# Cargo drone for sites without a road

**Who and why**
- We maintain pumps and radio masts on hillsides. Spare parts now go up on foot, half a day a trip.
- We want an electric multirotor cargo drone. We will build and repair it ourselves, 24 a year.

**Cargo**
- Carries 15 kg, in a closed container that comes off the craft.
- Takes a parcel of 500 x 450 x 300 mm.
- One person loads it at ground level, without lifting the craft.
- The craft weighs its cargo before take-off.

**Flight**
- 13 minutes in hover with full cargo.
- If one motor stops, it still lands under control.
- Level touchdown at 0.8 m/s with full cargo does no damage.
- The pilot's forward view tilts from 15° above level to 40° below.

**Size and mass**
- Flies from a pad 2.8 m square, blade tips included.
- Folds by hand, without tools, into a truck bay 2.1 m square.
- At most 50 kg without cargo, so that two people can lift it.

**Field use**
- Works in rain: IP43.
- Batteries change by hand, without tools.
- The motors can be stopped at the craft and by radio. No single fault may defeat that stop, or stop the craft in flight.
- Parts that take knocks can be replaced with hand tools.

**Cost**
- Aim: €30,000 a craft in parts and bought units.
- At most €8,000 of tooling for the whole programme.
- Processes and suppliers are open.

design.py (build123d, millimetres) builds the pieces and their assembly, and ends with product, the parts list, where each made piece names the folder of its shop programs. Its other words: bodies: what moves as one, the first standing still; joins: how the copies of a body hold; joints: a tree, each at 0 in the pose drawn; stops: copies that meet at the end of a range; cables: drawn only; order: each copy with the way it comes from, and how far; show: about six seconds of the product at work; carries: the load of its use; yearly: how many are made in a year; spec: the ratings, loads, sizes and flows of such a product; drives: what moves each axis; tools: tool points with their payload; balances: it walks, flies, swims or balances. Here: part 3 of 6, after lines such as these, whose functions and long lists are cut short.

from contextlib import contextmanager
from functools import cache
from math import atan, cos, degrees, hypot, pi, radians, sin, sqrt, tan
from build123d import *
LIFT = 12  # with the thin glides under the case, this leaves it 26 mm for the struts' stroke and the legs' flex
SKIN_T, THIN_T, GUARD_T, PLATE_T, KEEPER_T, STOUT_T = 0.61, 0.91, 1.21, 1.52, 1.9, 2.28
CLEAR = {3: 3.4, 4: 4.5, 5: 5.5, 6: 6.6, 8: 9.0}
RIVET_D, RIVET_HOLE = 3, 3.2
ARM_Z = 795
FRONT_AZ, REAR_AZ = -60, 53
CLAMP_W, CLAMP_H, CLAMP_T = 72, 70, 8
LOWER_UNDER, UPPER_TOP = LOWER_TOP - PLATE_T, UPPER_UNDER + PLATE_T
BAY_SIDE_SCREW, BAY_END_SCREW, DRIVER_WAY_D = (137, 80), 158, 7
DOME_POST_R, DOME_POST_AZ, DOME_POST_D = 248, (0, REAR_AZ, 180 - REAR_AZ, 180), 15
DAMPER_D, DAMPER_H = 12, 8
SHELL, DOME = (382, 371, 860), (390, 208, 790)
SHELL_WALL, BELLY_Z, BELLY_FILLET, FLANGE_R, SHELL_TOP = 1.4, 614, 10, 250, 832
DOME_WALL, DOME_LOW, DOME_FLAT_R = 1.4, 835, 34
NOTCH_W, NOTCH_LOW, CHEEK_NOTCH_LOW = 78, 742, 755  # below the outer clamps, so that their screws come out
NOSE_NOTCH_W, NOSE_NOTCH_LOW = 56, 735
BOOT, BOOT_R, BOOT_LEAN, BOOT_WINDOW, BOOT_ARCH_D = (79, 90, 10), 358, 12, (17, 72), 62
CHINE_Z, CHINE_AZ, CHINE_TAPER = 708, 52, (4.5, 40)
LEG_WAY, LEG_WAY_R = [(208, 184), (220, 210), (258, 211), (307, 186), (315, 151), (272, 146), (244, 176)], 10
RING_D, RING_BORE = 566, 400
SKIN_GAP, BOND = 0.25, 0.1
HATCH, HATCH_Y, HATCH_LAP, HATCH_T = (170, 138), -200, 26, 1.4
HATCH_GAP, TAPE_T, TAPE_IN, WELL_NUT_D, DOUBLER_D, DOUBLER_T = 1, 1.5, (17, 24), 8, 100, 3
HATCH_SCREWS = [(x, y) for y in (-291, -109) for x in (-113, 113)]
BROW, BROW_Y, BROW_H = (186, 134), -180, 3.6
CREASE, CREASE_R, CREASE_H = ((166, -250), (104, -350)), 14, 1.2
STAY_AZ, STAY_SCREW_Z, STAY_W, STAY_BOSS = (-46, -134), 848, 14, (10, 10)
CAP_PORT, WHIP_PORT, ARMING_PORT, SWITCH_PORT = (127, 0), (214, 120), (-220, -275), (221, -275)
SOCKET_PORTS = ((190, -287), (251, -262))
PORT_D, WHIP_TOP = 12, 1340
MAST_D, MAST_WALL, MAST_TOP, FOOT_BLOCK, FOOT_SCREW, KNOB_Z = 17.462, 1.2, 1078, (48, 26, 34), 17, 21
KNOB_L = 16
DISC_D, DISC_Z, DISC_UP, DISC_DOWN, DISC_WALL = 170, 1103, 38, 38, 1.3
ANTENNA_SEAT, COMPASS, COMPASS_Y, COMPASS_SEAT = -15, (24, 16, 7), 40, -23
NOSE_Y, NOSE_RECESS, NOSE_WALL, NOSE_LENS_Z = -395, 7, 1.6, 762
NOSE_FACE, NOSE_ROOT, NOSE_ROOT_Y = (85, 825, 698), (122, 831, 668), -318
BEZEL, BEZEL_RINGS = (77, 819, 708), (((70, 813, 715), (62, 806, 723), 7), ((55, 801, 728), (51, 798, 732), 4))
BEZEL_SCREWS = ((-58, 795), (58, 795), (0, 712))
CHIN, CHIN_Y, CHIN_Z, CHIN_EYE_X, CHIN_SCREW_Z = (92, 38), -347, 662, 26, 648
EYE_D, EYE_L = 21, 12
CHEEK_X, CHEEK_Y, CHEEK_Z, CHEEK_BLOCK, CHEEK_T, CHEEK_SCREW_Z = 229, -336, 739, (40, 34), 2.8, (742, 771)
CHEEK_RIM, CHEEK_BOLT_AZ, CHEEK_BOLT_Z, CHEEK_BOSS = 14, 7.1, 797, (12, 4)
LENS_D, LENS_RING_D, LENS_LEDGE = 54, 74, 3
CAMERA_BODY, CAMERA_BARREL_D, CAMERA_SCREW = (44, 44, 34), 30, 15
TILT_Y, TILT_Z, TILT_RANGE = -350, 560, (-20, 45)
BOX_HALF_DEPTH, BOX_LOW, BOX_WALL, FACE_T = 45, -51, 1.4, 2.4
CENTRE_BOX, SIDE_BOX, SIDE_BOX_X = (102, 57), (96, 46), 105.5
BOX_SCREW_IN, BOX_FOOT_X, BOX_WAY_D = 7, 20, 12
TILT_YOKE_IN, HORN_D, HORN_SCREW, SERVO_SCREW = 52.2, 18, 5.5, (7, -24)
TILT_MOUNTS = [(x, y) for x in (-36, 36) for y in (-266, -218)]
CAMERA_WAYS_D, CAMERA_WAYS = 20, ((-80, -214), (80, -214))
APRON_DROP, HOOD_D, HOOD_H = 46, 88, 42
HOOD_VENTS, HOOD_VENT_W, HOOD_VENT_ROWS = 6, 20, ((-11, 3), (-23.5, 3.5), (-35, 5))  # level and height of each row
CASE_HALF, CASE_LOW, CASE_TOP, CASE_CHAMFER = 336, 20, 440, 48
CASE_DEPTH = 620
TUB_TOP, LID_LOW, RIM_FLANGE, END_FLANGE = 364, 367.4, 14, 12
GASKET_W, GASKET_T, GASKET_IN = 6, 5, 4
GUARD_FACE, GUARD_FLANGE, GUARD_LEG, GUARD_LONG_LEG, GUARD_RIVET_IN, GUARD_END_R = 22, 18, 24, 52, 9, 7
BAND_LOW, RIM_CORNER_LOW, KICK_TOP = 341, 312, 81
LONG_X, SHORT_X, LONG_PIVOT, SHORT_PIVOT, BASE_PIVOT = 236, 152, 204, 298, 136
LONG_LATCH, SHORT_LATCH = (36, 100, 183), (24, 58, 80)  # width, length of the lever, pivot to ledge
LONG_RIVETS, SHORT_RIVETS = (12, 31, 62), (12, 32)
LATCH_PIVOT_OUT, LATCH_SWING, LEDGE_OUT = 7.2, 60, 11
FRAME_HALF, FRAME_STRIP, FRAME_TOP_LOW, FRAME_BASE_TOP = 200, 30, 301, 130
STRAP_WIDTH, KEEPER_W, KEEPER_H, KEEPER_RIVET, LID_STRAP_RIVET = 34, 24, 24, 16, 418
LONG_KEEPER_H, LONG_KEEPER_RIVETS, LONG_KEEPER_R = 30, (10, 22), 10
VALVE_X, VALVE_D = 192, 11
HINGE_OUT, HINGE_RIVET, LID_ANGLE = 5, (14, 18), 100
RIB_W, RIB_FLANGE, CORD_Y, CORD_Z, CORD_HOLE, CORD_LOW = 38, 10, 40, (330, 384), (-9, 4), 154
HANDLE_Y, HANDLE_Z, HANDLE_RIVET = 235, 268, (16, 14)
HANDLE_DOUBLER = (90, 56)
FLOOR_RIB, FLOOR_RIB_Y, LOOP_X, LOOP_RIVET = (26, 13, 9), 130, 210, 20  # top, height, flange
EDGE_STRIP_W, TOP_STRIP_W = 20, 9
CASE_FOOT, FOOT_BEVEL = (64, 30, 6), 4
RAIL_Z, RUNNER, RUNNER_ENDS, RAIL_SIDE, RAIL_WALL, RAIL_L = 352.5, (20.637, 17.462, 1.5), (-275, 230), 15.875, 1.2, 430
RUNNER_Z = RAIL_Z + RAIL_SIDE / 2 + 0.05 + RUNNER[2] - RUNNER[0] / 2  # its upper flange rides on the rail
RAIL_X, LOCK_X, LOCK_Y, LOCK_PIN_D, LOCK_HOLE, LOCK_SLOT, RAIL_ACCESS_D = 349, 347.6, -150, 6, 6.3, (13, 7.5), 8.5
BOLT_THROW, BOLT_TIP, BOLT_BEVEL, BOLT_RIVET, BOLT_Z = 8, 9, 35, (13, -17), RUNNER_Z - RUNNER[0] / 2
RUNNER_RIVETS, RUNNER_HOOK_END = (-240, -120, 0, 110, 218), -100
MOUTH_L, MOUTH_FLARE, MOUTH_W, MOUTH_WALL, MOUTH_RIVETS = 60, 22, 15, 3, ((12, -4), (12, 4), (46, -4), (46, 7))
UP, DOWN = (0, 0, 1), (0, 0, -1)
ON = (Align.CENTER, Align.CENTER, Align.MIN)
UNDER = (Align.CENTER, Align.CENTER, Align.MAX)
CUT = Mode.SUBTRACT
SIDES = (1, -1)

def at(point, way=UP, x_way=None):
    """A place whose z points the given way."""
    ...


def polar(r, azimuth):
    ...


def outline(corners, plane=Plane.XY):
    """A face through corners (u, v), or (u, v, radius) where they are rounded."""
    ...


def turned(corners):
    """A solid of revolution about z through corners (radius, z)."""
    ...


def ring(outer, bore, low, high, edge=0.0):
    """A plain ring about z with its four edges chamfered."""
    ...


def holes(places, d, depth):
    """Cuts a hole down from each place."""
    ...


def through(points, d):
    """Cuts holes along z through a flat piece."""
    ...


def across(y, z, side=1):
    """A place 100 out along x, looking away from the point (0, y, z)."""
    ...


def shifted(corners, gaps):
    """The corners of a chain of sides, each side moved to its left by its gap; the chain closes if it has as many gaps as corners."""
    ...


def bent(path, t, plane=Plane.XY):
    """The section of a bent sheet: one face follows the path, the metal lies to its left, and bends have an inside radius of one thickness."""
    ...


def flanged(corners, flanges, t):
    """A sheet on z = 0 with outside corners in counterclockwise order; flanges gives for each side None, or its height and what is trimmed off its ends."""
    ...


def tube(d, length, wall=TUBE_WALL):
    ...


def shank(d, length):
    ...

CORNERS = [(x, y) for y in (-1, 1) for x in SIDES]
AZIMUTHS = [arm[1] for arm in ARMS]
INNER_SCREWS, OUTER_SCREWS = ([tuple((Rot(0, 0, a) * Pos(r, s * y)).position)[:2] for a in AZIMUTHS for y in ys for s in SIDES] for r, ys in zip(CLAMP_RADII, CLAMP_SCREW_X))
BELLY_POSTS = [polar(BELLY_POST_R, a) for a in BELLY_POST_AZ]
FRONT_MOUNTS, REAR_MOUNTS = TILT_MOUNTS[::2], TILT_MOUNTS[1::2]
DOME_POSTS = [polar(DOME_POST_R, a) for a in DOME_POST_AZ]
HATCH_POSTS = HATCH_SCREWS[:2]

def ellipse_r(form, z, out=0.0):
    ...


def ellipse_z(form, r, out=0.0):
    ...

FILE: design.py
def spheroid(form, out, low, high):
    """The solid inside a skin that lies out from the form, between two levels."""
    radius, height, centre = form
    with BuildPart() as piece:
        with BuildSketch(Plane.XZ):
            with Locations((0, centre)):
                Ellipse(radius + out, height + out, rotation=180)
            with Locations((0, low)):
                Rectangle(500, high - low, align=Align.MIN, mode=Mode.INTERSECT)
        revolve()
    return piece.part.rotate(Axis.Z, 90)


def on_form(form, point):
    """The place on a form's outside at this point, with z pointing out."""
    radius, height, centre = form
    return at(point, (point[0] / radius**2, point[1] / radius**2, (point[2] - centre) / height**2))


def on_dome(x, y):
    return on_form(DOME, (x, y, DOME[2] + ellipse_z(DOME, hypot(x, y))))


def on_shell(x, z):
    return on_form(SHELL, (x, -sqrt(ellipse_r(SHELL, z) ** 2 - x**2), z))


DOME_TOP = round(DOME[2] + ellipse_z(DOME, DOME_FLAT_R), 1)


def chines(out):
    """A shallow bead along each flank, which dies away toward nose and tail; out moves its skin like the shell's."""
    spine, (less, length) = on_form(SHELL, (ellipse_r(SHELL, CHINE_Z), 0, CHINE_Z)) * Pos(0, 0, CREASE_H - CREASE_R), CHINE_TAPER
    with BuildPart() as piece:
        for side in (0, 180):
            start, end = (Rot(0, 0, side + k * CHINE_AZ) * at(spine.position, (0, k, 0), (-1, 0, 0)) for k in (-1, 1))
            with BuildSketch(Plane(start)):
                Circle(CREASE_R + out)
            revolve(axis=Axis.Z, revolution_arc=2 * CHINE_AZ)
            with Locations(start, end):
                Cone(CREASE_R + out, CREASE_R + out - less, length, align=ON)
    return piece.part


def bowl(out, top):
    with BuildPart() as piece:
        add(spheroid(SHELL, out, BELLY_Z - out, top))
        fillet(piece.edges().filter_by(GeomType.CIRCLE).sort_by(Axis.Z)[0], BELLY_FILLET + out)
        add(chines(out))
    return piece.part


def leg_way(x, y):
    return outline([(x * u, y * v, LEG_WAY_R) for u, v in LEG_WAY])


SHELL_WAYS = [on_shell(s * x, z) for s in SIDES for x, z in ((CHIN_EYE_X, CHIN_Z), (CHEEK_X, CHEEK_Z))]
SHELL_WAY_D = 14
CHEEK_SCREWS = [[on_form(SHELL, (*polar(ellipse_r(SHELL, z), a), z)) for z in CHEEK_SCREW_Z] for a in STAY_AZ]
CHEEK_BOLTS = [on_form(SHELL, (*polar(ellipse_r(SHELL, CHEEK_BOLT_Z), a), CHEEK_BOLT_Z)) for a in (FRONT_AZ - CHEEK_BOLT_AZ, 180 - FRONT_AZ + CHEEK_BOLT_AZ)]
CHEEK_HOLES = [*CHEEK_SCREWS[0], *CHEEK_SCREWS[1], *CHEEK_BOLTS]


def make_body_shell():
    with BuildPart() as piece:
        add(bowl(0, SHELL_TOP))
        add(bowl(-SHELL_WALL, SHELL_TOP + 5), mode=CUT)
        holes([Pos(0, 0, BELLY_Z + 5)], 2 * FLANGE_R, 10)
        with Locations(*[Rot(0, 0, a) * Pos(SHELL[0], 0, NOTCH_LOW) for a in AZIMUTHS]):
            Box(80, NOTCH_W, 100, align=ON, mode=CUT)
        with Locations((0, -SHELL[0], NOSE_NOTCH_LOW)):
            Box(NOSE_NOTCH_W, 80, 120, align=ON, mode=CUT)
        for x, y in CORNERS:
            extrude(Pos(0, 0, BELLY_Z - 1) * leg_way(x, y), 130, mode=CUT)
        holes([Pos(x, y, BELLY_Z + 5) for x, y in BELLY_POSTS + FRONT_MOUNTS], 5, 10)
        holes([p * Pos(0, 0, 4) for p in SHELL_WAYS], SHELL_WAY_D, 10)
        holes([p * Pos(0, 0, 4) for p in CHEEK_HOLES], CLEAR[4], 10)
        holes([Pos(x, y, BELLY_Z + 8) for x, y in INNER_SCREWS], DRIVER_WAY_D, 10)
    return piece.part


def make_arm_boot():
    """Foam that fills a notch of the shell round an arm's root; y runs up from the notch's floor, and a slit lets it over the tube."""
    (width, high, t), (low, top) = BOOT, BOOT_WINDOW
    with BuildPart() as piece:
        with BuildSketch():
            Rectangle(width, high, align=(Align.CENTER, Align.MIN))
            with Locations((0, low)):
                Rectangle(CLAMP_W - 0.5, top - low, align=(Align.CENTER, Align.MIN), mode=CUT)
            with Locations((0, (ARM_Z - NOTCH_LOW) / cos(radians(BOOT_LEAN)))):
                Circle(BOOT_ARCH_D / 2, mode=CUT)
            Rectangle(0.6, 2 * low, mode=CUT)
        extrude(amount=t)
    return piece.part


def make_dome_seal():
    """Pushed onto the dome's rim, z = 0; the body's rim squeezes its sponge foot."""
    r = ellipse_r(DOME, DOME_LOW)
    inner, lean, foot = ellipse_r(DOME, DOME_LOW, -DOME_WALL), r - ellipse_r(DOME, DOME_LOW + 4), SHELL_TOP - DOME_LOW - 1.2
    return turned([(inner - 4, foot), (r + 1.5, foot), (r + 1.5, 0), (r + 1.5 - lean, 4), (r - lean, 4), (r, 0), (inner, 0), (inner - lean, 4), (inner - 4, 4)])


def make_belly_ring():
    """A driver reaches the inner clamps' lower screws through it."""
    with BuildPart() as piece:
        add(ring(RING_D, RING_BORE, 0, SKIN_T))
        through(BELLY_POSTS + TILT_MOUNTS, CLEAR[4])
        through(CAMERA_WAYS, CAMERA_WAYS_D)
        through(INNER_SCREWS, DRIVER_WAY_D)
    return piece.part


def hatch_sketch(inset):
    with BuildSketch() as face:
        with Locations((0, HATCH_Y)):
            Ellipse(HATCH[0] - inset, HATCH[1] - inset)
    return face.sketch


CAP_PORTS = [on_dome(s * CAP_PORT[0], CAP_PORT[1]) for s in SIDES]
WHIP_PORTS = [on_dome(s * WHIP_PORT[0], WHIP_PORT[1]) for s in SIDES]
SERVICE_PORTS = [on_dome(*p) for p in SOCKET_PORTS]
PORTS = CAP_PORTS + WHIP_PORTS + SERVICE_PORTS + [on_dome(*ARMING_PORT), on_dome(*SWITCH_PORT)]
DOME_SCREWS = [on_dome(*p) for p in DOME_POSTS]
RIM_SCREWS = [on_dome(*polar(ellipse_r(DOME, STAY_SCREW_Z), a)) for a in STAY_AZ]
HATCH_PLACES = [on_dome(*p) for p in HATCH_SCREWS]
FOOT_SCREWS = [Pos(s * FOOT_SCREW, 0, DOME_TOP) for s in SIDES]
DOME_HOLES = [(PORTS, PORT_D + 0.3), (DOME_SCREWS + RIM_SCREWS, 5), (HATCH_PLACES[:2], 4), (HATCH_PLACES[2:], WELL_NUT_D), (FOOT_SCREWS, CLEAR[3]), ([Pos(0, 0, DOME_TOP)], 12)]


def creases(out):
    """Two shallow beads that run from the hatch down toward the nose; out moves their skin like the dome's."""
    (x0, y0), (x1, y1) = CREASE
    with BuildPart() as piece:
        for s in SIDES:
            spine = Edge.make_three_point_arc(*[(on_dome(s * (x0 + k * (x1 - x0)), y0 + k * (y1 - y0)) * Pos(0, 0, CREASE_H - CREASE_R - sink)).position for k, sink in ((0, 3), (0.6, 0), (1, 2))])
            with BuildSketch(Plane(spine @ 0, z_dir=spine % 0)):
                Circle(CREASE_R + out)
            sweep(path=spine)
    return piece.part


def dome_solid(out, low):
    with BuildPart() as piece:
        add(spheroid(DOME, out, low, DOME_TOP + out))
        add(creases(out))
    return piece.part


def make_dome():
    with BuildPart() as piece:
        add(dome_solid(0, DOME_LOW))
        add(dome_solid(-DOME_WALL, DOME_LOW - 5), mode=CUT)
        extrude(Pos(0, 0, DOME_LOW) * hatch_sketch(HATCH_LAP), 200, mode=CUT)
        for spots, d in DOME_HOLES:
            holes([p * Pos(0, 0, 4) for p in spots], d, 10)
    return piece.part


def dome_skin(low, high, sketch):
    """A skin between two heights over the dome, within this plan."""
    with BuildPart() as piece:
        add(spheroid(DOME, high, DOME_LOW, DOME_TOP + high))
        add(spheroid(DOME, low, DOME_LOW - 5, DOME_TOP + low), mode=CUT)
        extrude(Pos(0, 0, DOME_LOW) * sketch, 200, mode=Mode.INTERSECT)
    return piece.part

def make_hatch():
    """Its front screws go into posts, and hold the dome down too, by the two bosses."""
    with BuildPart() as piece:
        add(dome_skin(HATCH_GAP, HATCH_GAP + HATCH_T, hatch_sketch(0)))
        with Locations(*[p * Pos(0, 0, 0.05) for p in HATCH_PLACES[:2]]):
            Cylinder(4.5, HATCH_GAP + 0.5, align=ON)
        holes([p * Pos(0, 0, 4) for p in HATCH_PLACES], CLEAR[3], 10)
    return piece.part


def make_rain_brow():
    """A crescent behind the hatch, which turns the crown's rain aside."""
    with BuildSketch() as face:
        with Locations((0, BROW_Y)):
            Ellipse(*BROW)
        add(hatch_sketch(-1), mode=CUT)
        with Locations((0, HATCH_Y)):
            Rectangle(500, 300, align=(Align.CENTER, Align.MIN), mode=Mode.INTERSECT)
    return dome_skin(BOND, BROW_H, face.sketch)


def make_hatch_seal():
    """It runs inside the hatch's screws, so that none of them passes it by."""
    return dome_skin(0, TAPE_T, hatch_sketch(TAPE_IN[0]) - hatch_sketch(TAPE_IN[1]))


def make_well_nut():
    """As drawn up in the dome, z = 0; the hatch stops on its flange."""
    r = WELL_NUT_D / 2
    return turned([(1.5, -11), (r, -11), (r, -5), (r + 0.35, -2.5), (r, -DOME_WALL - 0.1), (r, 0), (5.5, 0), (5.5, HATCH_GAP), (1.6, HATCH_GAP), (1.6, -5), (1.5, -5)])


DOUBLER_UNDER = DOME_TOP - DOME_WALL - DOUBLER_T


def make_mast_doubler():
    """Bonded under the crown of the dome, where it spreads a knock on the mast."""
    with BuildPart() as piece:
        add(spheroid(DOME, -DOME_WALL - BOND, DOUBLER_UNDER, DOME_TOP - DOME_WALL))
        Cylinder(DOUBLER_D / 2, 2 * DOME_TOP, mode=Mode.INTERSECT)
        holes(FOOT_SCREWS, CLEAR[3], 10)
        holes([Pos(0, 0, DOME_TOP)], 12, 10)
    return piece.part


HATCH_POST_R = hypot(*HATCH_POSTS[0])


def post_top(r):
    """The dome's inside over a post that stands on +x at this radius, seen from its foot."""
    return Pos(-r, 0, -UPPER_TOP) * on_dome(r, 0) * Pos(0, 0, -DOME_WALL - SKIN_GAP)


def dome_post(r, size, lean):
    """Open along one side between its ends; lean moves it inward, so that the slanted insert stays inside it."""
    top = post_top(r)
    with BuildPart() as piece:
        with Locations((top.position.X - lean, 0, 0)):
            Cylinder(DOME_POST_D / 2, 140, align=ON)
        with Locations(top):
            Box(160, 80, 120, align=ON, mode=CUT)
        with Locations((top.position.X - lean - 4.5, 0, 13)):
            Box(DOME_POST_D, 9, top.position.Z - 28, align=(Align.MIN, Align.CENTER, Align.MIN), mode=CUT)
        holes([top], size + 1, 10)
        holes([at((0, 0, 0), DOWN)], 2.3, 11)
    return piece.part


def make_dome_post():
    return dome_post(DOME_POST_R, 4, 2)


def make_hatch_post():
    return dome_post(HATCH_POST_R, 3, 2)


def stay_bosses():
    """On +x: behind the shell at a cheek's two screws, and behind the dome at its rim screw."""
    return [Rot(0, 0, -STAY_AZ[0]) * p * Pos(0, 0, -gap) for p, gap in [(p, SHELL_WALL + BOND) for p in CHEEK_SCREWS[0]] + [(RIM_SCREWS[0], DOME_WALL + SKIN_GAP)]]


def make_dome_stay():
    """Bonded inside the body's shell, on +x. It takes the cheek's screws, and reaches past the seal to hold down the dome's front rim."""
    low, inner = CHEEK_SCREW_Z[0] - 7, ellipse_r(DOME, DOME_LOW, -DOME_WALL) - 5
    heel, head = ellipse_r(SHELL, low) - 9, stay_bosses()[2] * Pos(0, 0, -STAY_BOSS[1] / 2)
    with BuildPart() as piece:
        extrude(outline([(heel, low), (400, low), (400, SHELL_TOP - 4), (heel, SHELL_TOP - 4)], Plane.XZ), STAY_W / 2, both=True)
        add(spheroid(SHELL, -SHELL_WALL - 2, BELLY_Z, SHELL_TOP), mode=CUT)
        web = [(heel, low), (400, low), (400, SHELL_TOP - 4), (inner, SHELL_TOP - 4), (inner - 2, head.position.Z), (inner - 9, head.position.Z), (inner - 9, 790)]
        extrude(outline(web, Plane.XZ), 2, both=True)
        with Locations(*stay_bosses()):
            Cylinder(STAY_BOSS[0] / 2, STAY_BOSS[1], align=UNDER)
        add(spheroid(SHELL, -SHELL_WALL - BOND, BELLY_Z, SHELL[2] + 20), mode=Mode.INTERSECT)
        holes([p * Pos(0, 0, 1) for p in stay_bosses()], 5, STAY_BOSS[1] - 0.5)
    return piece.part


def make_thumb_screw():
    return turned([*shank(4, 8), (4, 0), (4, 6), (7, 6), (7, 11), (3, 13), (3, 19), (0, 19)])


def make_mast_knob():
    return turned([*shank(4, KNOB_L), (4, 0), (4, 1), (9, 1), (10, 2), (10, 10), (8, 12), (0, 12)])


def port_fitting(outside):
    """A bulkhead fitting: an M12 x 1 neck below z = 0, and this outline above."""
    return turned([(0, -10), (PORT_D / 2, -10), (PORT_D / 2, 0), *outside])


def make_capped_connector():
    return port_fitting([(10, 0), (10, 3), (7, 3), (7, 7), (9.5, 7), (9.5, 20), (7.5, 22), (0, 22)])


def make_service_socket():
    return port_fitting([(12, 0), (12, 5), (10.5, 7), (8, 7), (8, 2), (0, 2)])


def make_arming_button():
    return port_fitting([(29, 0), (29, 7), (26, 7), (26, 15), (23, 18), (20, 18), (20, 16), (0, 16)])


def make_power_switch():
    with BuildPart() as piece:
        add(port_fitting([(8, 0), (8, 3), (0, 3)]))
        with Locations((0, 0, 2)):
            Box(34, 18, 11, align=ON)
        fillet(piece.edges().filter_by(Axis.X).filter_by(lambda e: e.length > 30), 3)
    return piece.part


def make_whip_antenna():
    """Its swivel is set so that the rod stands upright on the dome's slope."""
    base = WHIP_PORTS[0]
    lean = Vector(base.z_axis.direction).get_angle(Vector(UP))
    with BuildPart() as piece:
        add(port_fitting([(9, 0), (9, 4), (6, 4), (6, 18), (0, 18)]))
        with Locations(Pos(0, 0, 13) * Rot(0, -lean, 0)):
            Cylinder(2.5, WHIP_TOP - base.position.Z - 12, align=ON)
    return piece.part


KNOB_SEAT = at((FOOT_BLOCK[0] / 2, 0, KNOB_Z), (1, 0, 0))


def make_mast_foot():
    with BuildPart() as piece:
        Box(*FOOT_BLOCK, align=ON)
        fillet(piece.edges().filter_by(Axis.Z), 3)
        holes([Pos(0, 0, FOOT_BLOCK[2])], MAST_D + 0.35, FOOT_BLOCK[2] - 2)
        through([(0, 0)], 12)
        with Locations((0, 0, 12)):
            Box(5, 40, 40, align=ON, mode=CUT)
        holes([at((s * FOOT_SCREW, 0, 0), DOWN) for s in SIDES], 2.3, 11)
        holes([KNOB_SEAT], 5, FOOT_BLOCK[0] / 2)
    return piece.part


def make_mast():
    return tube(MAST_D, MAST_TOP - DOME_TOP - 2, MAST_WALL)


def disc_skin(rise):
    """Half of the antenna's lens-shaped housing, with its rim on z = 0."""
    r, way = DISC_D / 2, 1 if rise > 0 else -1
    with BuildPart() as piece:
        with BuildSketch(Plane.XZ):
            with BuildLine():
                ThreePointArc((r, 2 * way), (0.6 * r, 0.7 * rise), (6, rise))
                Polyline((6, rise), (0, rise), (0, rise - way * DISC_WALL), (6, rise - way * DISC_WALL))
                ThreePointArc((6, rise - way * DISC_WALL), (0.6 * r - 0.6, 0.7 * rise - way * DISC_WALL), (r - 2.4, 2 * way))
                Polyline((r - 2.4, 2 * way), (r - 2.4, 0), (r, 0), (r, 2 * way))
            make_face()
        revolve()
    return piece.part


def make_antenna_bowl():
    with BuildPart() as piece:
        add(disc_skin(-DISC_DOWN))
        add(ring(MAST_D + 6, 10, 1 - DISC_DOWN, ANTENNA_SEAT))
        add(ring(50, 10, ANTENNA_SEAT - 2, ANTENNA_SEAT))
        with Locations((0, COMPASS_Y, COMPASS_SEAT)):
            Box(COMPASS[0], COMPASS[1], 2, align=UNDER)
        extrude(outline([(MAST_D / 2 + 2, 1.5 - DISC_DOWN), (COMPASS_Y + 8, COMPASS_SEAT - 5.5), (COMPASS_Y + 8, COMPASS_SEAT), (MAST_D / 2 + 2, COMPASS_SEAT)], Plane.YZ), 1, both=True)
        with Locations((0, 0, MAST_TOP - DISC_Z + 2)):
            Box(5, 14, 6, align=(Align.CENTER, Align.MIN, Align.MIN), mode=CUT)
        holes([at((0, 0, -DISC_DOWN), DOWN)], MAST_D + 0.35, DISC_DOWN + MAST_TOP - DISC_Z)
    return piece.part


def make_compass():
    with BuildPart() as piece:
        Box(*COMPASS, align=ON)
        fillet(piece.edges().filter_by(Axis.Z), 2)
    return piece.part


def make_antenna_cap():
    with BuildPart() as piece:
        add(disc_skin(DISC_UP))
        add(turned([(DISC_D / 2 - 2.7, -1.5), (DISC_D / 2 - 2.7, 0), (DISC_D / 2 - 1.5, 0), (DISC_D / 2 - 1.5, 2), (DISC_D / 2 - 4.2, 3.5), (DISC_D / 2 - 4.2, -1.5)]))
    return piece.part


def make_rtk_antenna():
    return turned([(0, 0), (24, 0), (24, 6), (45, 6), (45, 8), (30, 8), (30, 22, 3), (0, 22)])


# ---------------------------------------------------------------- nose and cheeks


def shield(half, top, bottom, y=0.0, corner=7):
    """A shield that faces forward: straight on top, half an ellipse below."""
    with BuildSketch(Plane.XZ.offset(-y)) as face:
        with Locations((0, top)):
            Ellipse(top - bottom, half, rotation=90)
            Rectangle(400, 400, align=(Align.CENTER, Align.MAX), mode=Mode.INTERSECT)
        fillet(face.vertices(), corner)
    return face.sketch


def facing(x, y, z):
    return at((x, y, z), (0, -1, 0), (1, 0, 0))


CHIN_EYES = [facing(s * CHIN_EYE_X, CHIN_Y, CHIN_Z) for s in SIDES]
CHIN_SCREW = facing(0, CHIN_Y, CHIN_SCREW_Z)  # closes the chin's drain
NOSE_FLOOR = NOSE_Y + NOSE_RECESS
CAMERA_SCREWS = [(s * CAMERA_SCREW, s * CAMERA_SCREW) for s in SIDES]


def make_nose_fairing():
    def inside(form):
        return form[0] - 2 * NOSE_WALL, form[1] - NOSE_WALL, form[2] + 2 * NOSE_WALL

    lens, bosses = facing(0, NOSE_FLOOR, NOSE_LENS_Z), [facing(x, NOSE_FLOOR, z) for x, z in BEZEL_SCREWS]
    with BuildPart() as piece:
        loft([shield(*NOSE_FACE, NOSE_Y), shield(*NOSE_ROOT, NOSE_ROOT_Y)])
        with BuildSketch(Plane.XZ.offset(-CHIN_Y)):
            with Locations((0, CHIN_Z)):
                RectangleRounded(*CHIN, 9)
        extrude(amount=-55)
        with BuildSketch(Plane.XZ.offset(-CHIN_Y - EYE_L + 4)):
            with Locations((0, CHIN_Z)):
                RectangleRounded(CHIN[0] - 2 * NOSE_WALL, CHIN[1] - 2 * NOSE_WALL, 7)
        extrude(amount=-55, mode=CUT)
        loft([shield(*inside(NOSE_FACE), NOSE_FLOOR + NOSE_WALL), shield(*inside(NOSE_ROOT), NOSE_ROOT_Y + 1)], mode=CUT)
        extrude(shield(BEZEL[0] + 0.3, BEZEL[1] + 0.3, BEZEL[2] - 0.3, NOSE_Y), -NOSE_RECESS, mode=CUT)
        add(spheroid(SHELL, BOND, BELLY_Z, SHELL_TOP + 5), mode=CUT)
        with Locations(lens):
            Box(CAMERA_BODY[0] + 3, CAMERA_BODY[1] + 3, 5, align=UNDER, mode=CUT)
        with Locations(*bosses):
            Cylinder(3, 9, align=UNDER)
        holes(bosses, 1.7, 9)
        holes(CHIN_EYES, EYE_D + 0.3, EYE_L)
        holes([CHIN_SCREW], 1.7, EYE_L)
    return piece.part


def lens_mount(base):
    """Two stepped rings on a face at z = base, with a ledge for the glass."""
    r, glass = LENS_RING_D / 2, LENS_D / 2 + 0.2
    return turned([(glass - 1.8, base), (r, base), (r, base + 3), (r - 3.5, base + 3), (r - 3.5, base + 1), (glass + 2.5, base + 1), (glass + 2.5, base + 6),
                   (glass, base + 6), (glass, base + LENS_LEDGE), (glass - 1.8, base + LENS_LEDGE)])


def make_nose_bezel():
    """Carries the nose camera, and comes out with it to the front."""
    lens, glass = facing(0, NOSE_FLOOR - NOSE_WALL, NOSE_LENS_Z), LENS_D / 2 + 0.2
    with BuildPart() as piece:
        for outer, inner, high in BEZEL_RINGS:
            extrude(shield(*outer, NOSE_FLOOR), NOSE_WALL + high)
            extrude(shield(*inner, NOSE_FLOOR, 4), NOSE_WALL + high, mode=CUT)
        extrude(shield(*BEZEL, NOSE_FLOOR), NOSE_WALL)
        with Locations(lens):
            add(turned([(glass - 1.8, 0), (glass + 2, 0), (glass + 2, 6), (glass, 6), (glass, LENS_LEDGE), (glass - 1.8, LENS_LEDGE)]))
        holes([lens], CAMERA_BARREL_D + 0.6, NOSE_WALL)
        holes([lens * Pos(x, y) for x, y in CAMERA_SCREWS], CLEAR[3], NOSE_WALL)
        holes([facing(x, NOSE_FLOOR - NOSE_WALL, z) for x, z in BEZEL_SCREWS], 2.5, NOSE_WALL)
    return piece.part


def make_lens_glass():
    r = LENS_D / 2
    with BuildPart() as piece:
        with BuildSketch(Plane.XZ):
            with BuildLine():
                Polyline((3, 4.5), (0, 4.5), (0, 2.5), (r - 4, 0), (r, 0), (r, 2))
                RadiusArc((r, 2), (3, 4.5), -140)
            make_face()
        revolve()
    return piece.part


def make_camera():
    """Its mounting face is z = 0, its barrel points to +z."""
    with BuildPart() as piece:
        Box(*CAMERA_BODY, align=UNDER)
        fillet(piece.edges().filter_by(Axis.Z), 3)
        Cylinder(CAMERA_BARREL_D / 2, 5, align=ON)
        holes([Pos(0, 0, 5)], CAMERA_BARREL_D - 8, 1.5)
        holes([Pos(x, y) for x, y in CAMERA_SCREWS], 3, 8)
    return piece.part


def make_eye():
    r = EYE_D / 2
    return turned([(0, 1 - EYE_L), (r, 1 - EYE_L), (r, 0), (r + 1.5, 0), (r + 1.5, 1), (r - 3, 2.5), (0, 2.5)])


@cache
def make_right_cheek():
    """A frame round the front arm's root, and below it the block for a range sensor; it is screwed on, so that the arm's screws can be reached."""
    half, low, high = NOTCH_W / 2, CHEEK_Z - 23, CHEEK_SCREW_Z[1] + 12
    rim, screws = half + CHEEK_RIM, [*CHEEK_SCREWS[0], CHEEK_BOLTS[0]]
    frame = [(-rim, SHELL_TOP - 1), (-rim, low, 16), (104, low, 14), (104, high, 14), (rim, high, 8), (rim, SHELL_TOP - 1),
             (half, SHELL_TOP - 1), (half, CHEEK_NOTCH_LOW), (-half, CHEEK_NOTCH_LOW), (-half, SHELL_TOP - 1)]
    with BuildPart() as piece:
        extrude(Rot(0, 0, FRONT_AZ) * outline(frame, Plane.YZ.offset(290)), 100)
        add(spheroid(SHELL, BOND + CHEEK_T, BELLY_Z, SHELL_TOP + 5), mode=Mode.INTERSECT)
        with BuildSketch(Plane.XZ.offset(-CHEEK_Y)):
            with Locations((CHEEK_X, CHEEK_Z)):
                RectangleRounded(*CHEEK_BLOCK, 5)
        extrude(amount=-95)
        with BuildSketch(Plane.XZ.offset(-CHEEK_Y - 7)):
            with Locations((CHEEK_X, CHEEK_Z)):
                RectangleRounded(CHEEK_BLOCK[0] - 2 * NOSE_WALL, CHEEK_BLOCK[1] - 2 * NOSE_WALL, 3.5)
        extrude(amount=-95, mode=CUT)
        with Locations(*screws):
            Cylinder(CHEEK_BOSS[0] / 2, 2 * CHEEK_BOSS[1])
        add(spheroid(SHELL, BOND, BELLY_Z, SHELL_TOP + 5), mode=CUT)
        holes([facing(CHEEK_X, CHEEK_Y, CHEEK_Z)], EYE_D + 0.3, 8)
        holes([p * Pos(0, 0, CHEEK_BOSS[1]) for p in screws], CLEAR[4], 8)
    return piece.part


def make_left_cheek():
    with BuildPart() as piece:
        add(mirror(make_right_cheek(), Plane.YZ, mode=Mode.PRIVATE))
    return piece.part


# ---------------------------------------------------------------- camera bar, from its tilt axis

FACE_Y = FACE_T - BOX_HALF_DEPTH


def box_screws(width, top):
    return [(s * (width / 2 - BOX_SCREW_IN), z) for s in SIDES for z in (BOX_LOW + BOX_SCREW_IN, top - BOX_SCREW_IN)]


def box_sketch(width, top, y, inset=0.0):
    with BuildSketch(Plane.XZ.offset(-y)) as face:
        with Locations((0, (top + BOX_LOW) / 2)):
            RectangleRounded(width - 2 * inset, top - BOX_LOW - 2 * inset, 7 - inset)
    return face.sketch


def camera_housing(width, top):
    deep = BOX_HALF_DEPTH - FACE_Y
    with BuildPart() as piece:
        extrude(box_sketch(width, top, FACE_Y), -deep)
        fillet(piece.edges().group_by(Axis.Y)[-1], 3)
        extrude(box_sketch(width, top, FACE_Y, BOX_WALL), BOX_WALL + 0.6 - deep, mode=CUT)
        with Locations(*[facing(x, FACE_Y, z) for x, z in box_screws(width, top)]):
            Cylinder(6, 9, align=UNDER)
        with Locations(*[(s * BOX_FOOT_X, 0, BOX_LOW) for s in SIDES]):
            Cylinder(4, 10, align=ON)
        holes([facing(x, FACE_Y, z) for x, z in box_screws(width, top)], 1.7, 9)
        holes([at((s * BOX_FOOT_X, 0, BOX_LOW), DOWN) for s in SIDES], 2.3, 10)
        holes([at((0, BOX_HALF_DEPTH, 0), (0, 1, 0)), at((0, 0, BOX_LOW), DOWN)], BOX_WAY_D, 4)
    return piece.part


def make_side_housing():
    return camera_housing(*SIDE_BOX)


BUSH_D, BUSH_L, PIVOT_D = 12, 8, 10
SERVO_FACE, SERVO_CASE, SERVO_DROP, HORN_T = CENTRE_BOX[0] / 2 - 2.8, (22, 24, 42), 9, 3.8
SERVO_SCREWS = [at((CENTRE_BOX[0] / 2, s * SERVO_SCREW[0], SERVO_SCREW[1]), (1, 0, 0)) for s in SIDES]


def make_centre_housing():
    left = at((-CENTRE_BOX[0] / 2, 0, 0), (-1, 0, 0))
    with BuildPart() as piece:
        add(camera_housing(*CENTRE_BOX))
        with Locations(left):
            Cylinder(BUSH_D / 2 + 3, BUSH_L, align=UNDER)
        with Locations((SERVO_FACE, 0, -SERVO_DROP)):
            Box(2, *SERVO_CASE[1:], align=(Align.MIN, Align.CENTER, Align.CENTER))
        holes([left], BUSH_D + 0.2, BUSH_L)
        holes([at((CENTRE_BOX[0] / 2, 0, 0), (1, 0, 0))], HORN_D + 1, 3)
        holes(SERVO_SCREWS, CLEAR[3], 3)
    return piece.part


def camera_face(width, top):
    front = facing(0, -BOX_HALF_DEPTH, 0)
    with BuildPart() as piece:
        extrude(box_sketch(width, top, FACE_Y), FACE_T)
        chamfer(piece.edges().group_by(Axis.Y)[0], 1)
        with Locations(front):
            add(lens_mount(0))
        holes([front], CAMERA_BARREL_D + 0.6, FACE_T)
        holes([front * Pos(x, y) for x, y in CAMERA_SCREWS], CLEAR[3], FACE_T)
        holes([front * Pos(x, z) for x, z in box_screws(width, top)], 2.5, FACE_T)
    return piece.part


def make_centre_face():
    return camera_face(*CENTRE_BOX)


def make_side_face():
    return camera_face(*SIDE_BOX)


CRADLE_SCREWS = [(x + s * BOX_FOOT_X, 0) for x in (-SIDE_BOX_X, 0, SIDE_BOX_X) for s in SIDES]


def make_camera_cradle():
    """Ties the three housings together, with a slotted apron under the middle one. z = 0 is its top."""
    half, front, apron = SIDE_BOX_X + HOOD_D / 2, 3 * PLATE_T - BOX_HALF_DEPTH - PLATE_T, CENTRE_BOX[0] / 2
    with BuildPart() as piece:
        extrude(bent([(-BOX_HALF_DEPTH, -APRON_DROP), (-BOX_HALF_DEPTH, 0), (-20, 0)][::-1], PLATE_T, Plane.YZ), apron, both=True)
        extrude(Pos(0, 0, -PLATE_T) * outline([(-half, front, 3), (half, front, 3), (half, 30, 12), (-half, 30, 12)]), PLATE_T)
        with BuildSketch(Plane.XZ.offset(BOX_HALF_DEPTH)):
            with Locations(*[(s * apron, -APRON_DROP) for s in SIDES]):
                Rectangle(30, 18)
            with Locations(*[(s * 30, z) for s in SIDES for z in (-14, -26)]):
                SlotOverall(22, 4)
            with Locations((0, -18)):
                SlotOverall(20, 4)
            with Locations((0, -35)):
                Circle(3)
        extrude(amount=-PLATE_T, mode=CUT)
        through(CRADLE_SCREWS, CLEAR[3])
        through([(s * SIDE_BOX_X, 0) for s in SIDES], BOX_WAY_D)
    return piece.part


def make_sensor_hood():
    """Keeps sun and rain off the probe that measures the air round the cargo."""
    r = HOOD_D / 2
    steps = [(r, 0), (r, -9), (r - 8, -9), (r - 8, -13), (r - 2, -13), (r - 2, -21), (r - 11, -21), (r - 11, -26), (r - 6, -26), (r - 6, -30), (r - 15, -30), (r - 15, -HOOD_H)]
    inside = [(r - 16.5, -HOOD_H), (r - 16.5, -28.5), (r - 12.5, -28.5), (r - 12.5, -19.5), (r - 3.5, -19.5), (r - 3.5, -14.5), (r - 9.5, -14.5), (r - 9.5, -7.5), (r - 1.5, -7.5), (r - 1.5, -2)]
    with BuildPart() as piece:
        add(turned([(BOX_WAY_D / 2, 0), *steps, *inside, (BOX_WAY_D / 2, -2)]))
        for z, high in HOOD_VENT_ROWS:
            with Locations((0, 0, z)):
                with PolarLocations(r, HOOD_VENTS, 180 / HOOD_VENTS):
                    Box(r, HOOD_VENT_W, high, mode=CUT)
        through([(s * BOX_FOOT_X, 0) for s in SIDES], CLEAR[3])
    return piece.part


def make_air_probe():
    return turned([(0, 0), (15, 0), (15, -8), (8, -8), (8, -34), (6, -36), (0, -36)])


def make_tilt_yoke():
    outer, top = TILT_YOKE_IN + STOUT_T, BELLY_Z - SKIN_T - DAMPER_H - TILT_Z
    front, back = FRONT_MOUNTS[0][1] - 12 - TILT_Y, REAR_MOUNTS[0][1] + 12 - TILT_Y
    with BuildPart() as piece:
        with BuildSketch(Plane.YZ):
            Polygon((0, -14), (back, top - 22), (back, top), (front, top), (front, top - 14), (0, 14), align=None)
            Circle(15)
        extrude(amount=outer, both=True)
        extrude(bent([(outer, -20), (outer, top), (-outer, top), (-outer, -20)], STOUT_T, Plane.XZ), 200, both=True, mode=Mode.INTERSECT)
        holes([Pos(x, y - TILT_Y, top) for x, y in TILT_MOUNTS], CLEAR[4], STOUT_T)
        holes([Pos(0, (front + back) / 2, top)], 46, STOUT_T)
        holes([across(s * HORN_SCREW, 0) for s in SIDES] + [across(0, 0, -1)], CLEAR[3], 60)
    return piece.part


def make_servo_case():
    with BuildPart() as piece:
        with Locations((SERVO_FACE, 0, -SERVO_DROP)):
            Box(*SERVO_CASE, align=(Align.MAX, Align.CENTER, Align.CENTER))
        holes([at((SERVO_FACE, 0, 0), (1, 0, 0))], 6.1, 6)
        holes(SERVO_SCREWS, 3, 9.8)
    return piece.part


def make_servo_horn():
    face = at((TILT_YOKE_IN, 0, 0), (1, 0, 0))
    with BuildPart() as piece:
        with Locations(face):
            Cylinder(HORN_D / 2, HORN_T, align=UNDER)
            Cylinder(3, HORN_T + 6, align=UNDER)
        holes([across(s * HORN_SCREW, 0) for s in SIDES], 3, 100 - SERVO_FACE)
    return piece.part


def make_tilt_bush():
    return ring(BUSH_D, PIVOT_D, -BUSH_L, 0)


PIVOT_L = TILT_YOKE_IN - CENTRE_BOX[0] / 2 + BUSH_L + 0.2


PIVOT_HEAD, PIVOT_FLATS = 4, (10, 3)


def pivot_blank():
    r, end = PIVOT_D / 2 - 0.025, -PIVOT_L - PIVOT_HEAD
    return turned([(1.5, 0), (r - 0.4, 0), (r, -0.4), (r, -PIVOT_L), (BUSH_D / 2, -PIVOT_L), (BUSH_D / 2, end), (1.5, end)])


def make_tilt_pivot():
    """A spanner holds it by its flats, through the open housing, while its screw is driven."""
    with BuildPart() as piece:
        add(pivot_blank())
        with Locations(*[(s * (PIVOT_FLATS[0] / 2 + 2), 0, -PIVOT_L - PIVOT_HEAD) for s in SIDES]):
            Box(4, BUSH_D, PIVOT_FLATS[1], align=ON, mode=CUT)
    return piece.part


# ---------------------------------------------------------------- case; on its ends x runs across, y up


def tub_corners(inset=0.0):
    w, c = CASE_HALF, CASE_CHAMFER
    return shifted([(-w, TUB_TOP), (-w, CASE_LOW + c), (c - w, CASE_LOW), (w - c, CASE_LOW), (w, CASE_LOW + c), (w, TUB_TOP)], [inset] * 5 + [0])


def lid_corners(inset=0.0):
    w, c = CASE_HALF, CASE_CHAMFER
    return shifted([(w, LID_LOW), (w, CASE_TOP - c), (w - c, CASE_TOP), (c - w, CASE_TOP), (-w, CASE_TOP - c), (-w, LID_LOW)], [inset] * 5 + [0])


def both(points):
    return [(s * x, z) for x, z in points for s in SIDES]


def wrap(corners):
    """The skin round the case, with a rim turned in at each end of it."""
    (x0, z0), (x1, z1) = corners[0], corners[-1]
    path = [(x0 - RIM_FLANGE * x0 / abs(x0), z0), *corners, (x1 - RIM_FLANGE * x1 / abs(x1), z1)]
    with BuildPart() as piece:
        extrude(bent(path, SKIN_T, Plane.XZ), CASE_DEPTH / 2, both=True)
    return piece.part


HANDLE_RIVETS = [(x * HANDLE_RIVET[0], y * HANDLE_RIVET[1]) for x, y in CORNERS]


def make_tub_wrap():
    with BuildPart() as piece:
        add(wrap(tub_corners()))
        spots = [(CORD_Y, CORD_Z[0])] + [(y, RUNNER_Z) for y in RUNNER_RIVETS] + [(RUNNER_ENDS[1] + y, RUNNER_Z + z) for y, z in MOUTH_RIVETS]
        spots += [(s * HANDLE_Y + y, HANDLE_Z + z) for s in SIDES for y, z in HANDLE_RIVETS] + [(LOCK_Y + s * BOLT_RIVET[0], BOLT_Z + BOLT_RIVET[1]) for s in SIDES]
        holes([at((s * (CASE_HALF + 1), y, z), (s, 0, 0)) for s in SIDES for y, z in spots], RIVET_HOLE, 3)
    return piece.part


def make_lid_wrap():
    with BuildPart() as piece:
        add(wrap(lid_corners()))
        holes([at((s * (CASE_HALF + 1), CORD_Y, CORD_Z[1]), (s, 0, 0)) for s in SIDES], RIVET_HOLE, 3)
    return piece.part


def end_panel(corners, rivets):
    """z runs into the case; five flanges are bonded in the wrap, the sixth is the rim."""
    flanges = [(END_FLANGE, 3, 1), *[(END_FLANGE, 1, 1)] * 3, (END_FLANGE, 1, 3), (RIM_FLANGE, RIM_FLANGE - 1.5, RIM_FLANGE - 1.5)]
    with BuildPart() as piece:
        add(flanged(corners(SKIN_T + BOND), flanges, SKIN_T))
        through(rivets, RIVET_HOLE)
    return piece.part


GUARD_X, CHAMFER_X = CASE_HALF - GUARD_RIVET_IN, CASE_HALF - CASE_CHAMFER
TOP_GUARD_RIVETS = [(CHAMFER_X - 4, CASE_TOP - GUARD_RIVET_IN), (GUARD_X, CASE_TOP - CASE_CHAMFER - 4)]
LOW_GUARD_RIVETS = [(CHAMFER_X - 2, CASE_LOW + GUARD_RIVET_IN + 3), (GUARD_X, CASE_LOW + CASE_CHAMFER + 9), (GUARD_X, CASE_LOW + CASE_CHAMFER + 43)]
BAND_Z = (BAND_LOW + TUB_TOP) / 2
RIM_CORNER_RIVETS = [(GUARD_X, BAND_Z), (GUARD_X, RIM_CORNER_LOW + TUB_TOP - BAND_Z)]
BAND_RIVETS = [(0, BAND_Z), *both([(281, BAND_Z)])]
FRAME_RIVETS = both([(188, 309), (190, 121), (190, 92), (SHORT_X, 263), (SHORT_X, 156)])
ANCHOR_RIVETS = both([(LONG_X, 70), (LONG_X, 46)])
LONG_LATCH_RIVETS = both([(LONG_X, LONG_PIVOT + z) for z in LONG_RIVETS])
SHORT_LATCH_RIVETS = both([(SHORT_X, pivot + way * z) for pivot, way in ((SHORT_PIVOT, 1), (BASE_PIVOT, -1)) for z in SHORT_RIVETS])
LID_LEDGE, BASE_LEDGE, STRAP_LEDGE = SHORT_PIVOT + SHORT_LATCH[2], BASE_PIVOT - SHORT_LATCH[2], LONG_PIVOT + LONG_LATCH[2]
BASE_KEEPER_RIVETS = both([(SHORT_X, BASE_LEDGE - z) for z in LONG_KEEPER_RIVETS])
LID_KEEPER_RIVETS = both([(SHORT_X, LID_LEDGE + KEEPER_RIVET)])
STRAP_KEEPER_RIVETS = both([(LONG_X, STRAP_LEDGE + KEEPER_RIVET)])
LID_STRAP_RIVETS = both([(LONG_X, LID_STRAP_RIVET)])
HINGE_Z = (TUB_TOP + LID_LOW) / 2
VALVES = both([(VALVE_X, BAND_Z)])


def hinge_rivets(way):
    return both([(SHORT_X + k * HINGE_RIVET[0], HINGE_Z + way * HINGE_RIVET[1]) for k in SIDES])


def make_tub_front():
    rivets = both(LOW_GUARD_RIVETS + RIM_CORNER_RIVETS) + BAND_RIVETS + FRAME_RIVETS + ANCHOR_RIVETS + LONG_LATCH_RIVETS + SHORT_LATCH_RIVETS + BASE_KEEPER_RIVETS
    with BuildPart() as piece:
        add(end_panel(tub_corners, rivets))
        through(VALVES, 6)
    return piece.part


def make_tub_back():
    return end_panel(tub_corners, both(LOW_GUARD_RIVETS + RIM_CORNER_RIVETS) + hinge_rivets(-1))


def make_lid_front():
    return end_panel(lid_corners, both(TOP_GUARD_RIVETS) + LID_KEEPER_RIVETS + STRAP_KEEPER_RIVETS)


def make_lid_back():
    return end_panel(lid_corners, both(TOP_GUARD_RIVETS) + LID_STRAP_RIVETS + hinge_rivets(1))


def hinge_rib(low, high, way):
    """A channel inside the back, which spreads a hinge's torque; z runs into the case."""
    w = RIB_W / 2
    with BuildPart() as piece:
        extrude(bent([(-w, RIB_FLANGE), (-w, 0), (w, 0), (w, RIB_FLANGE)], SKIN_T, Plane.XZ.offset(-high)), high - low, dir=(0, -1, 0))
        through([(k * HINGE_RIVET[0], HINGE_Z + way * HINGE_RIVET[1]) for k in SIDES], RIVET_HOLE)
    return piece.part


def make_tub_rib():
    return hinge_rib(CASE_LOW + 4, TUB_TOP - 3, -1)


def make_lid_rib():
    return hinge_rib(LID_LOW + 3, CASE_TOP - 4, 1)


def make_floor_rib():
    """A top hat along x, bonded across the floor: the load lies on it and is strapped to its two loops."""
    top, high, flange = FLOOR_RIB
    half = [(top / 2 + flange, 0), (top / 2 - SKIN_T, 0), (top / 2 - SKIN_T, high - SKIN_T)]
    with BuildPart() as piece:
        extrude(bent([(-u, v) for u, v in half] + half[::-1], SKIN_T, Plane.YZ), CHAMFER_X - 3, both=True)
        holes([Pos(x + s * LOOP_RIVET, 0, high) for x in (-LOOP_X, LOOP_X) for s in SIDES], RIVET_HOLE, 2)
    return piece.part


def make_strap_loop():
    """A footman loop for 25 mm webbing, on z = 0."""
    with BuildPart() as piece:
        Box(2 * LOOP_RIVET + 10, 10, 1, align=ON)
        Box(30, 4, 7, align=ON)
        Box(26, 10, 4.5, align=ON, mode=CUT)
        through([(s * LOOP_RIVET, 0) for s in SIDES], RIVET_HOLE)
    return piece.part


def make_handle_doubler():
    """Bonded inside the wall, under a handle's four rivets."""
    with BuildPart() as piece:
        add(rounded_pad(*HANDLE_DOUBLER, THIN_T))
        through(HANDLE_RIVETS, RIVET_HOLE)
    return piece.part


def corner_guard(edge, rivets):
    """A plate on the case's end with a flange over each side of this counterclockwise chain of its edge; z runs into the case."""
    outer, inner = shifted(edge, [-2 * GUARD_T] * (len(edge) - 1)), shifted(edge, [GUARD_FACE - 2 * GUARD_T] * (len(edge) - 1))
    count = len(edge) - 1
    flanges = [(GUARD_FLANGE, 0.6 * (k > 0), 0.6 * (k < count - 1)) for k in range(count)] + [None] * (count + 2)
    with BuildPart() as piece:
        add(flanged(outer + inner[::-1], flanges, GUARD_T))
        fillet([piece.edges().filter_by(Axis.Z).sort_by_distance((*end, 0))[0] for end in (inner[0], inner[-1])], GUARD_END_R)
        through(rivets, RIVET_HOLE)
    return piece.part


def make_lid_guard():
    w, c = CASE_HALF, CASE_CHAMFER
    return corner_guard([(w, CASE_TOP - c - GUARD_LEG), (w, CASE_TOP - c), (w - c, CASE_TOP), (w - c - GUARD_LEG, CASE_TOP)], TOP_GUARD_RIVETS)


LOW_GUARD_EDGE = [(CHAMFER_X - GUARD_LEG, CASE_LOW), (CHAMFER_X, CASE_LOW), (CASE_HALF, CASE_LOW + CASE_CHAMFER), (CASE_HALF, CASE_LOW + CASE_CHAMFER + GUARD_LONG_LEG)]


def make_tub_guard():
    return corner_guard(LOW_GUARD_EDGE, LOW_GUARD_RIVETS)


def make_mirrored_tub_guard():
    with BuildPart() as piece:
        add(mirror(make_tub_guard(), Plane.YZ, mode=Mode.PRIVATE))
    return piece.part


def make_rim_corner():
    return corner_guard([(CASE_HALF, RIM_CORNER_LOW), (CASE_HALF, TUB_TOP)], RIM_CORNER_RIVETS)


def front_plate(corners, rivets):
    with BuildPart() as piece:
        extrude(outline(corners), SKIN_T)
        through(rivets, RIVET_HOLE)
    return piece.part


def make_front_band():
    half = CASE_HALF - GUARD_FACE + 2
    with BuildPart() as piece:
        add(front_plate([(-half, BAND_LOW), (half, BAND_LOW), (half, TUB_TOP - 1), (-half, TUB_TOP - 1)], BAND_RIVETS))
        through(VALVES, 6)
    return piece.part


def edging(width, low, high):
    with BuildPart() as piece:
        with Locations((0, low, 0)):
            Box(width, high - low, SKIN_T, align=(Align.CENTER, Align.MIN, Align.MIN))
    return piece.part


def make_edge_strip():
    """Bonded on the front, between the corner guards."""
    return edging(EDGE_STRIP_W, CASE_LOW + CASE_CHAMFER + GUARD_LONG_LEG + 1, RIM_CORNER_LOW - 1)

def make_top_strip():
    """Bonded along the lid's upper edge, between its straps."""
    return edging(2 * LONG_X - LONG_LATCH[0], CASE_TOP - 1 - TOP_STRIP_W, CASE_TOP - 1)


def make_kick_plate():
    start, foot, knee, end = shifted(LOW_GUARD_EDGE, [GUARD_FACE - 2] * 3)
    right = [(start[0] - 0.4, CASE_LOW + 1), (start[0] - 0.4, start[1]), foot, knee, (end[0], KICK_TOP)]
    return front_plate(right + [(-x, z) for x, z in right[::-1]], ANCHOR_RIVETS + BASE_KEEPER_RIVETS)


def make_front_frame():
    low, high = KICK_TOP + 1, BAND_LOW - 1
    with BuildPart() as piece:
        with BuildSketch():
            with Locations((0, FRAME_TOP_LOW)):
                RectangleRounded(2 * FRAME_HALF, high - FRAME_TOP_LOW, 3, align=(Align.CENTER, Align.MIN))
            with Locations((0, low)):
                RectangleRounded(2 * FRAME_HALF, FRAME_BASE_TOP - low, 3, align=(Align.CENTER, Align.MIN))
            with Locations(*both([(SHORT_X, low)])):
                Rectangle(FRAME_STRIP, high - low, align=(Align.CENTER, Align.MIN))
        extrude(amount=SKIN_T)
        through(FRAME_RIVETS + SHORT_LATCH_RIVETS, RIVET_HOLE)
    return piece.part


def strap_plate(low, high, rivets):
    half = STRAP_WIDTH / 2
    return front_plate([(-half, low, 2), (half, low, 2), (half, high, 2), (-half, high, 2)], [(0, z) for x, z in rivets[::2]])


def make_latch_strap():
    return strap_plate(KICK_TOP + 1, LONG_PIVOT + LONG_LATCH[1], LONG_LATCH_RIVETS)


def make_strap_anchor():
    return strap_plate(CASE_LOW + 2, KICK_TOP + 11, ANCHOR_RIVETS)


def make_lid_strap():
    """Runs over the lid, and spreads the pull of the long latch, whose keeper is riveted through its front end."""
    y, top = CASE_DEPTH / 2, CASE_TOP + SKIN_T
    with BuildPart() as piece:
        extrude(bent([(-y, STRAP_LEDGE), (-y, top), (y, top), (y, LID_STRAP_RIVET - 14)], SKIN_T, Plane.YZ), (LONG_LATCH[0] - 7) / 2, both=True)
        holes([at((0, s * (y + 2), z), (0, s, 0)) for s, z in ((1, LID_STRAP_RIVET), (-1, STRAP_LEDGE + KEEPER_RIVET))], RIVET_HOLE, 4)
    return piece.part


def keeper(length, rivets):
    """Bonded and riveted, it bears 500 N; z = 0 lies on the case, and the ledge's top on y = 0."""
    with BuildPart() as piece:
        extrude(bent([(-KEEPER_T, LEDGE_OUT), (-KEEPER_T, 0), (length, 0)], KEEPER_T, Plane.YZ), KEEPER_W / 2, both=True)
        through([(0, y) for y in rivets], RIVET_HOLE)
    return piece.part


def make_keeper():
    return keeper(KEEPER_H, [KEEPER_RIVET])


def make_long_keeper():
    with BuildPart() as piece:
        add(keeper(LONG_KEEPER_H, LONG_KEEPER_RIVETS))
        fillet(piece.edges().filter_by(Axis.Z).group_by(Axis.Y)[-1], LONG_KEEPER_R)
    return piece.part


LATCH_BASE_T = 1.2


def latch_base(latch, rivets):
    """z = 0 lies on the case; the pivot runs along x over y = 0."""
    with BuildPart() as piece:
        with Locations((0, -11, 0)):
            Box(latch[0], rivets[-1] + 17, LATCH_BASE_T, align=(Align.CENTER, Align.MIN, Align.MIN))
        Box(latch[0] - 4, 7, LATCH_PIVOT_OUT, align=ON)
        with Locations((0, 0, LATCH_PIVOT_OUT)):
            Cylinder(3.5, latch[0] - 4, rotation=(0, 90, 0))
        holes([across(0, LATCH_PIVOT_OUT)], 3.1, 200)
        through([(0, y) for y in rivets], RIVET_HOLE)
    return piece.part


def latch_lever(latch, rivets, bail):
    """Lever and bail; the heel meets the base at full swing."""
    (width, length, reach), out, swing = latch, LATCH_PIVOT_OUT, radians(LATCH_SWING)
    heel = (5 * cos(swing) + out - LATCH_BASE_T) / sin(swing)
    with BuildPart() as piece:
        extrude(outline([(-heel, out + 5), (-3.2, out - 3.4), (0, out - 5), (length, out - 5), (length, out + 5, 3)], Plane.YZ), width / 2, both=True)
        with Locations((0, length - 4, out + 3.8)):
            Box(width - 3, 200, 20, align=(Align.CENTER, Align.MAX, Align.MAX), mode=CUT)
        with Locations((0, 0, out)):
            Cylinder(1.5, width - 1, rotation=(0, 90, 0))
        with BuildSketch(Plane.XY.offset(out - 2.7)):
            with Locations((0, length - 3.5)):
                RectangleRounded(bail, reach + 6.55 - length, 3, align=(Align.CENTER, Align.MIN))
            with Locations((0, length - 0.5)):
                Rectangle(bail - 6, reach + 0.55 - length, align=(Align.CENTER, Align.MIN), mode=CUT)
            if reach - length > 50:
                with Locations((0, reach - 32)):
                    Rectangle(bail, 4)
                with Locations((0, length + 14)):
                    Rectangle(bail - 6, 32, align=(Align.CENTER, Align.MIN))
        extrude(amount=3)
        extrude(outline([(reach - 1, out - 3.3), (reach + 3, out - 3.3), (reach - 1, out + 0.9)], Plane.YZ), bail / 2 - 3, both=True, mode=CUT)
        holes([Pos(0, y, out + 5) for y in rivets], 7, 1.3)
    return piece.part


def hinge_leaf(way):
    with BuildPart() as piece:
        with Locations((0, way * 15.5, 0)):
            Box(44, 21, 1.5, align=ON)
        through([(k * HINGE_RIVET[0], way * HINGE_RIVET[1]) for k in SIDES], RIVET_HOLE)
    return piece.part


def hinge_knuckle(way, length):
    with BuildPart() as piece:
        with BuildSketch(Plane.YZ):
            with Locations((0, HINGE_OUT)):
                Circle(4.2)
            add(outline([(0, HINGE_OUT - 3), (way * 6, 0), (way * 8, 1.5), (way * 2, HINGE_OUT + 1)]))
        extrude(amount=length / 2, both=True)
    return piece.part


def make_fixed_leaf():
    with BuildPart() as piece:
        add(hinge_leaf(-1))
        with Locations(*[(s * 15, 0, 0) for s in SIDES]):
            add(hinge_knuckle(-1, 14))
        with Locations(*[Pos(s * 15, 0, HINGE_OUT) * Rot(LID_ANGLE, 0, 0) * Pos(0, 6, 2.75 - HINGE_OUT) for s in SIDES]):
            Box(14, 7, 2.5)
        holes([across(0, HINGE_OUT)], 4.05, 200)
    return piece.part


def make_lid_leaf():
    with BuildPart() as piece:
        add(hinge_leaf(1))
        add(hinge_knuckle(1, 15.8))
        with Locations((0, 0, HINGE_OUT)):
            Cylinder(2, 44, rotation=(0, 90, 0))
    return piece.part


def make_case_handle():
    """A drop handle, folded down; z = 0 lies on the case."""
    with BuildPart() as piece:
        with BuildSketch():
            RectangleRounded(84, 40, 5)
        extrude(amount=1)
        with Locations(*[(s * 32, 6, 0) for s in SIDES]):
            Box(12, 22, 21, align=ON)
        with BuildSketch(Plane.XY.offset(9)):
            with Locations((0, -54)):
                RectangleRounded(96, 128, 16)
                RectangleRounded(82, 114, 9, mode=CUT)
        extrude(amount=7)
        through(HANDLE_RIVETS, RIVET_HOLE)
    return piece.part


def make_vent_plug():
    grip = 2 * SKIN_T
    return turned([(0, -5), (2.5, -5), (3.6, -grip), (3, -grip), (3, 0), (VALVE_D / 2, 0), (VALVE_D / 2, 2), (VALVE_D / 2 - 1, 3), (0, 3)])


def make_cord_eye():
    """z = 0 lies on the wall."""
    with BuildPart() as piece:
        with Locations((0, -3, 0)):
            Box(10, 18, 1, align=ON)
        with Locations((0, CORD_HOLE[0], 0)):
            Box(2, 6, 7, align=ON)
        holes([across(*CORD_HOLE)], 3, 200)
        through([(0, 0)], RIVET_HOLE)
    return piece.part


def make_lid_gasket():
    with BuildPart() as piece:
        with BuildSketch():
            for inset, mode in ((GASKET_IN, Mode.ADD), (GASKET_IN + GASKET_W, CUT)):
                RectangleRounded(2 * (CASE_HALF - inset), CASE_DEPTH - 2 * inset, 3, mode=mode)
        extrude(amount=GASKET_T)
    return piece.part


def rounded_pad(width, length, t):
    with BuildPart() as piece:
        with BuildSketch():
            RectangleRounded(width, length, 4)
        extrude(amount=t)
    return piece.part


def make_case_foot():
    """A glide, bevelled fore and aft, on which the case is pushed along the ground."""
    width, length, t = CASE_FOOT
    with BuildPart() as piece:
        Box(width, length, t, align=ON)
        chamfer(piece.edges().filter_by(Axis.X).group_by(Axis.Z)[-1], FOOT_BEVEL)
    return piece.part


def make_stacking_pad():
    return rounded_pad(26, 50, 5)


def make_climate_logger():
    with BuildPart() as piece:
        Box(60, 36, 14, align=ON)
        fillet(piece.edges().filter_by(Axis.Z), 6)
    return piece.part


# ---------------------------------------------------------------- where each copy stands, and the order of assembly

places, bodies, joins, steps = {}, {"frame": []}, [], [[]]


def rounded(vector):
    return [round(v, 4) + 0.0 for v in Vector(vector)]


def lifted(point):
    return rounded(Vector(point) + Vector(0, 0, LIFT))


def toward(place, way=UP):
    """A direction of this place's own frame, as the product sees it."""
    return rounded((place * Pos(*way)).position - place.position)


def stand(piece, place, body="frame"):
    places.setdefault(piece, []).append(place)
    copy = f"{piece}-{len(places[piece])}"
    bodies.setdefault(body, []).append(copy)
    return copy


def put(piece, place, way=UP, travel=60, body="frame", held=(), **words):
    """Stands one copy and lists its step; it comes from a direction of its own frame. held: (copy, join), ..."""
    copy = stand(piece, place, body)
    steps[-1].append({"put": [copy], **(words if "path" in words or "in_place" in words else {"from": toward(place, way), "travel": travel, **words})})
    joins.extend([copy, other, how] for other, how in held)
    return copy
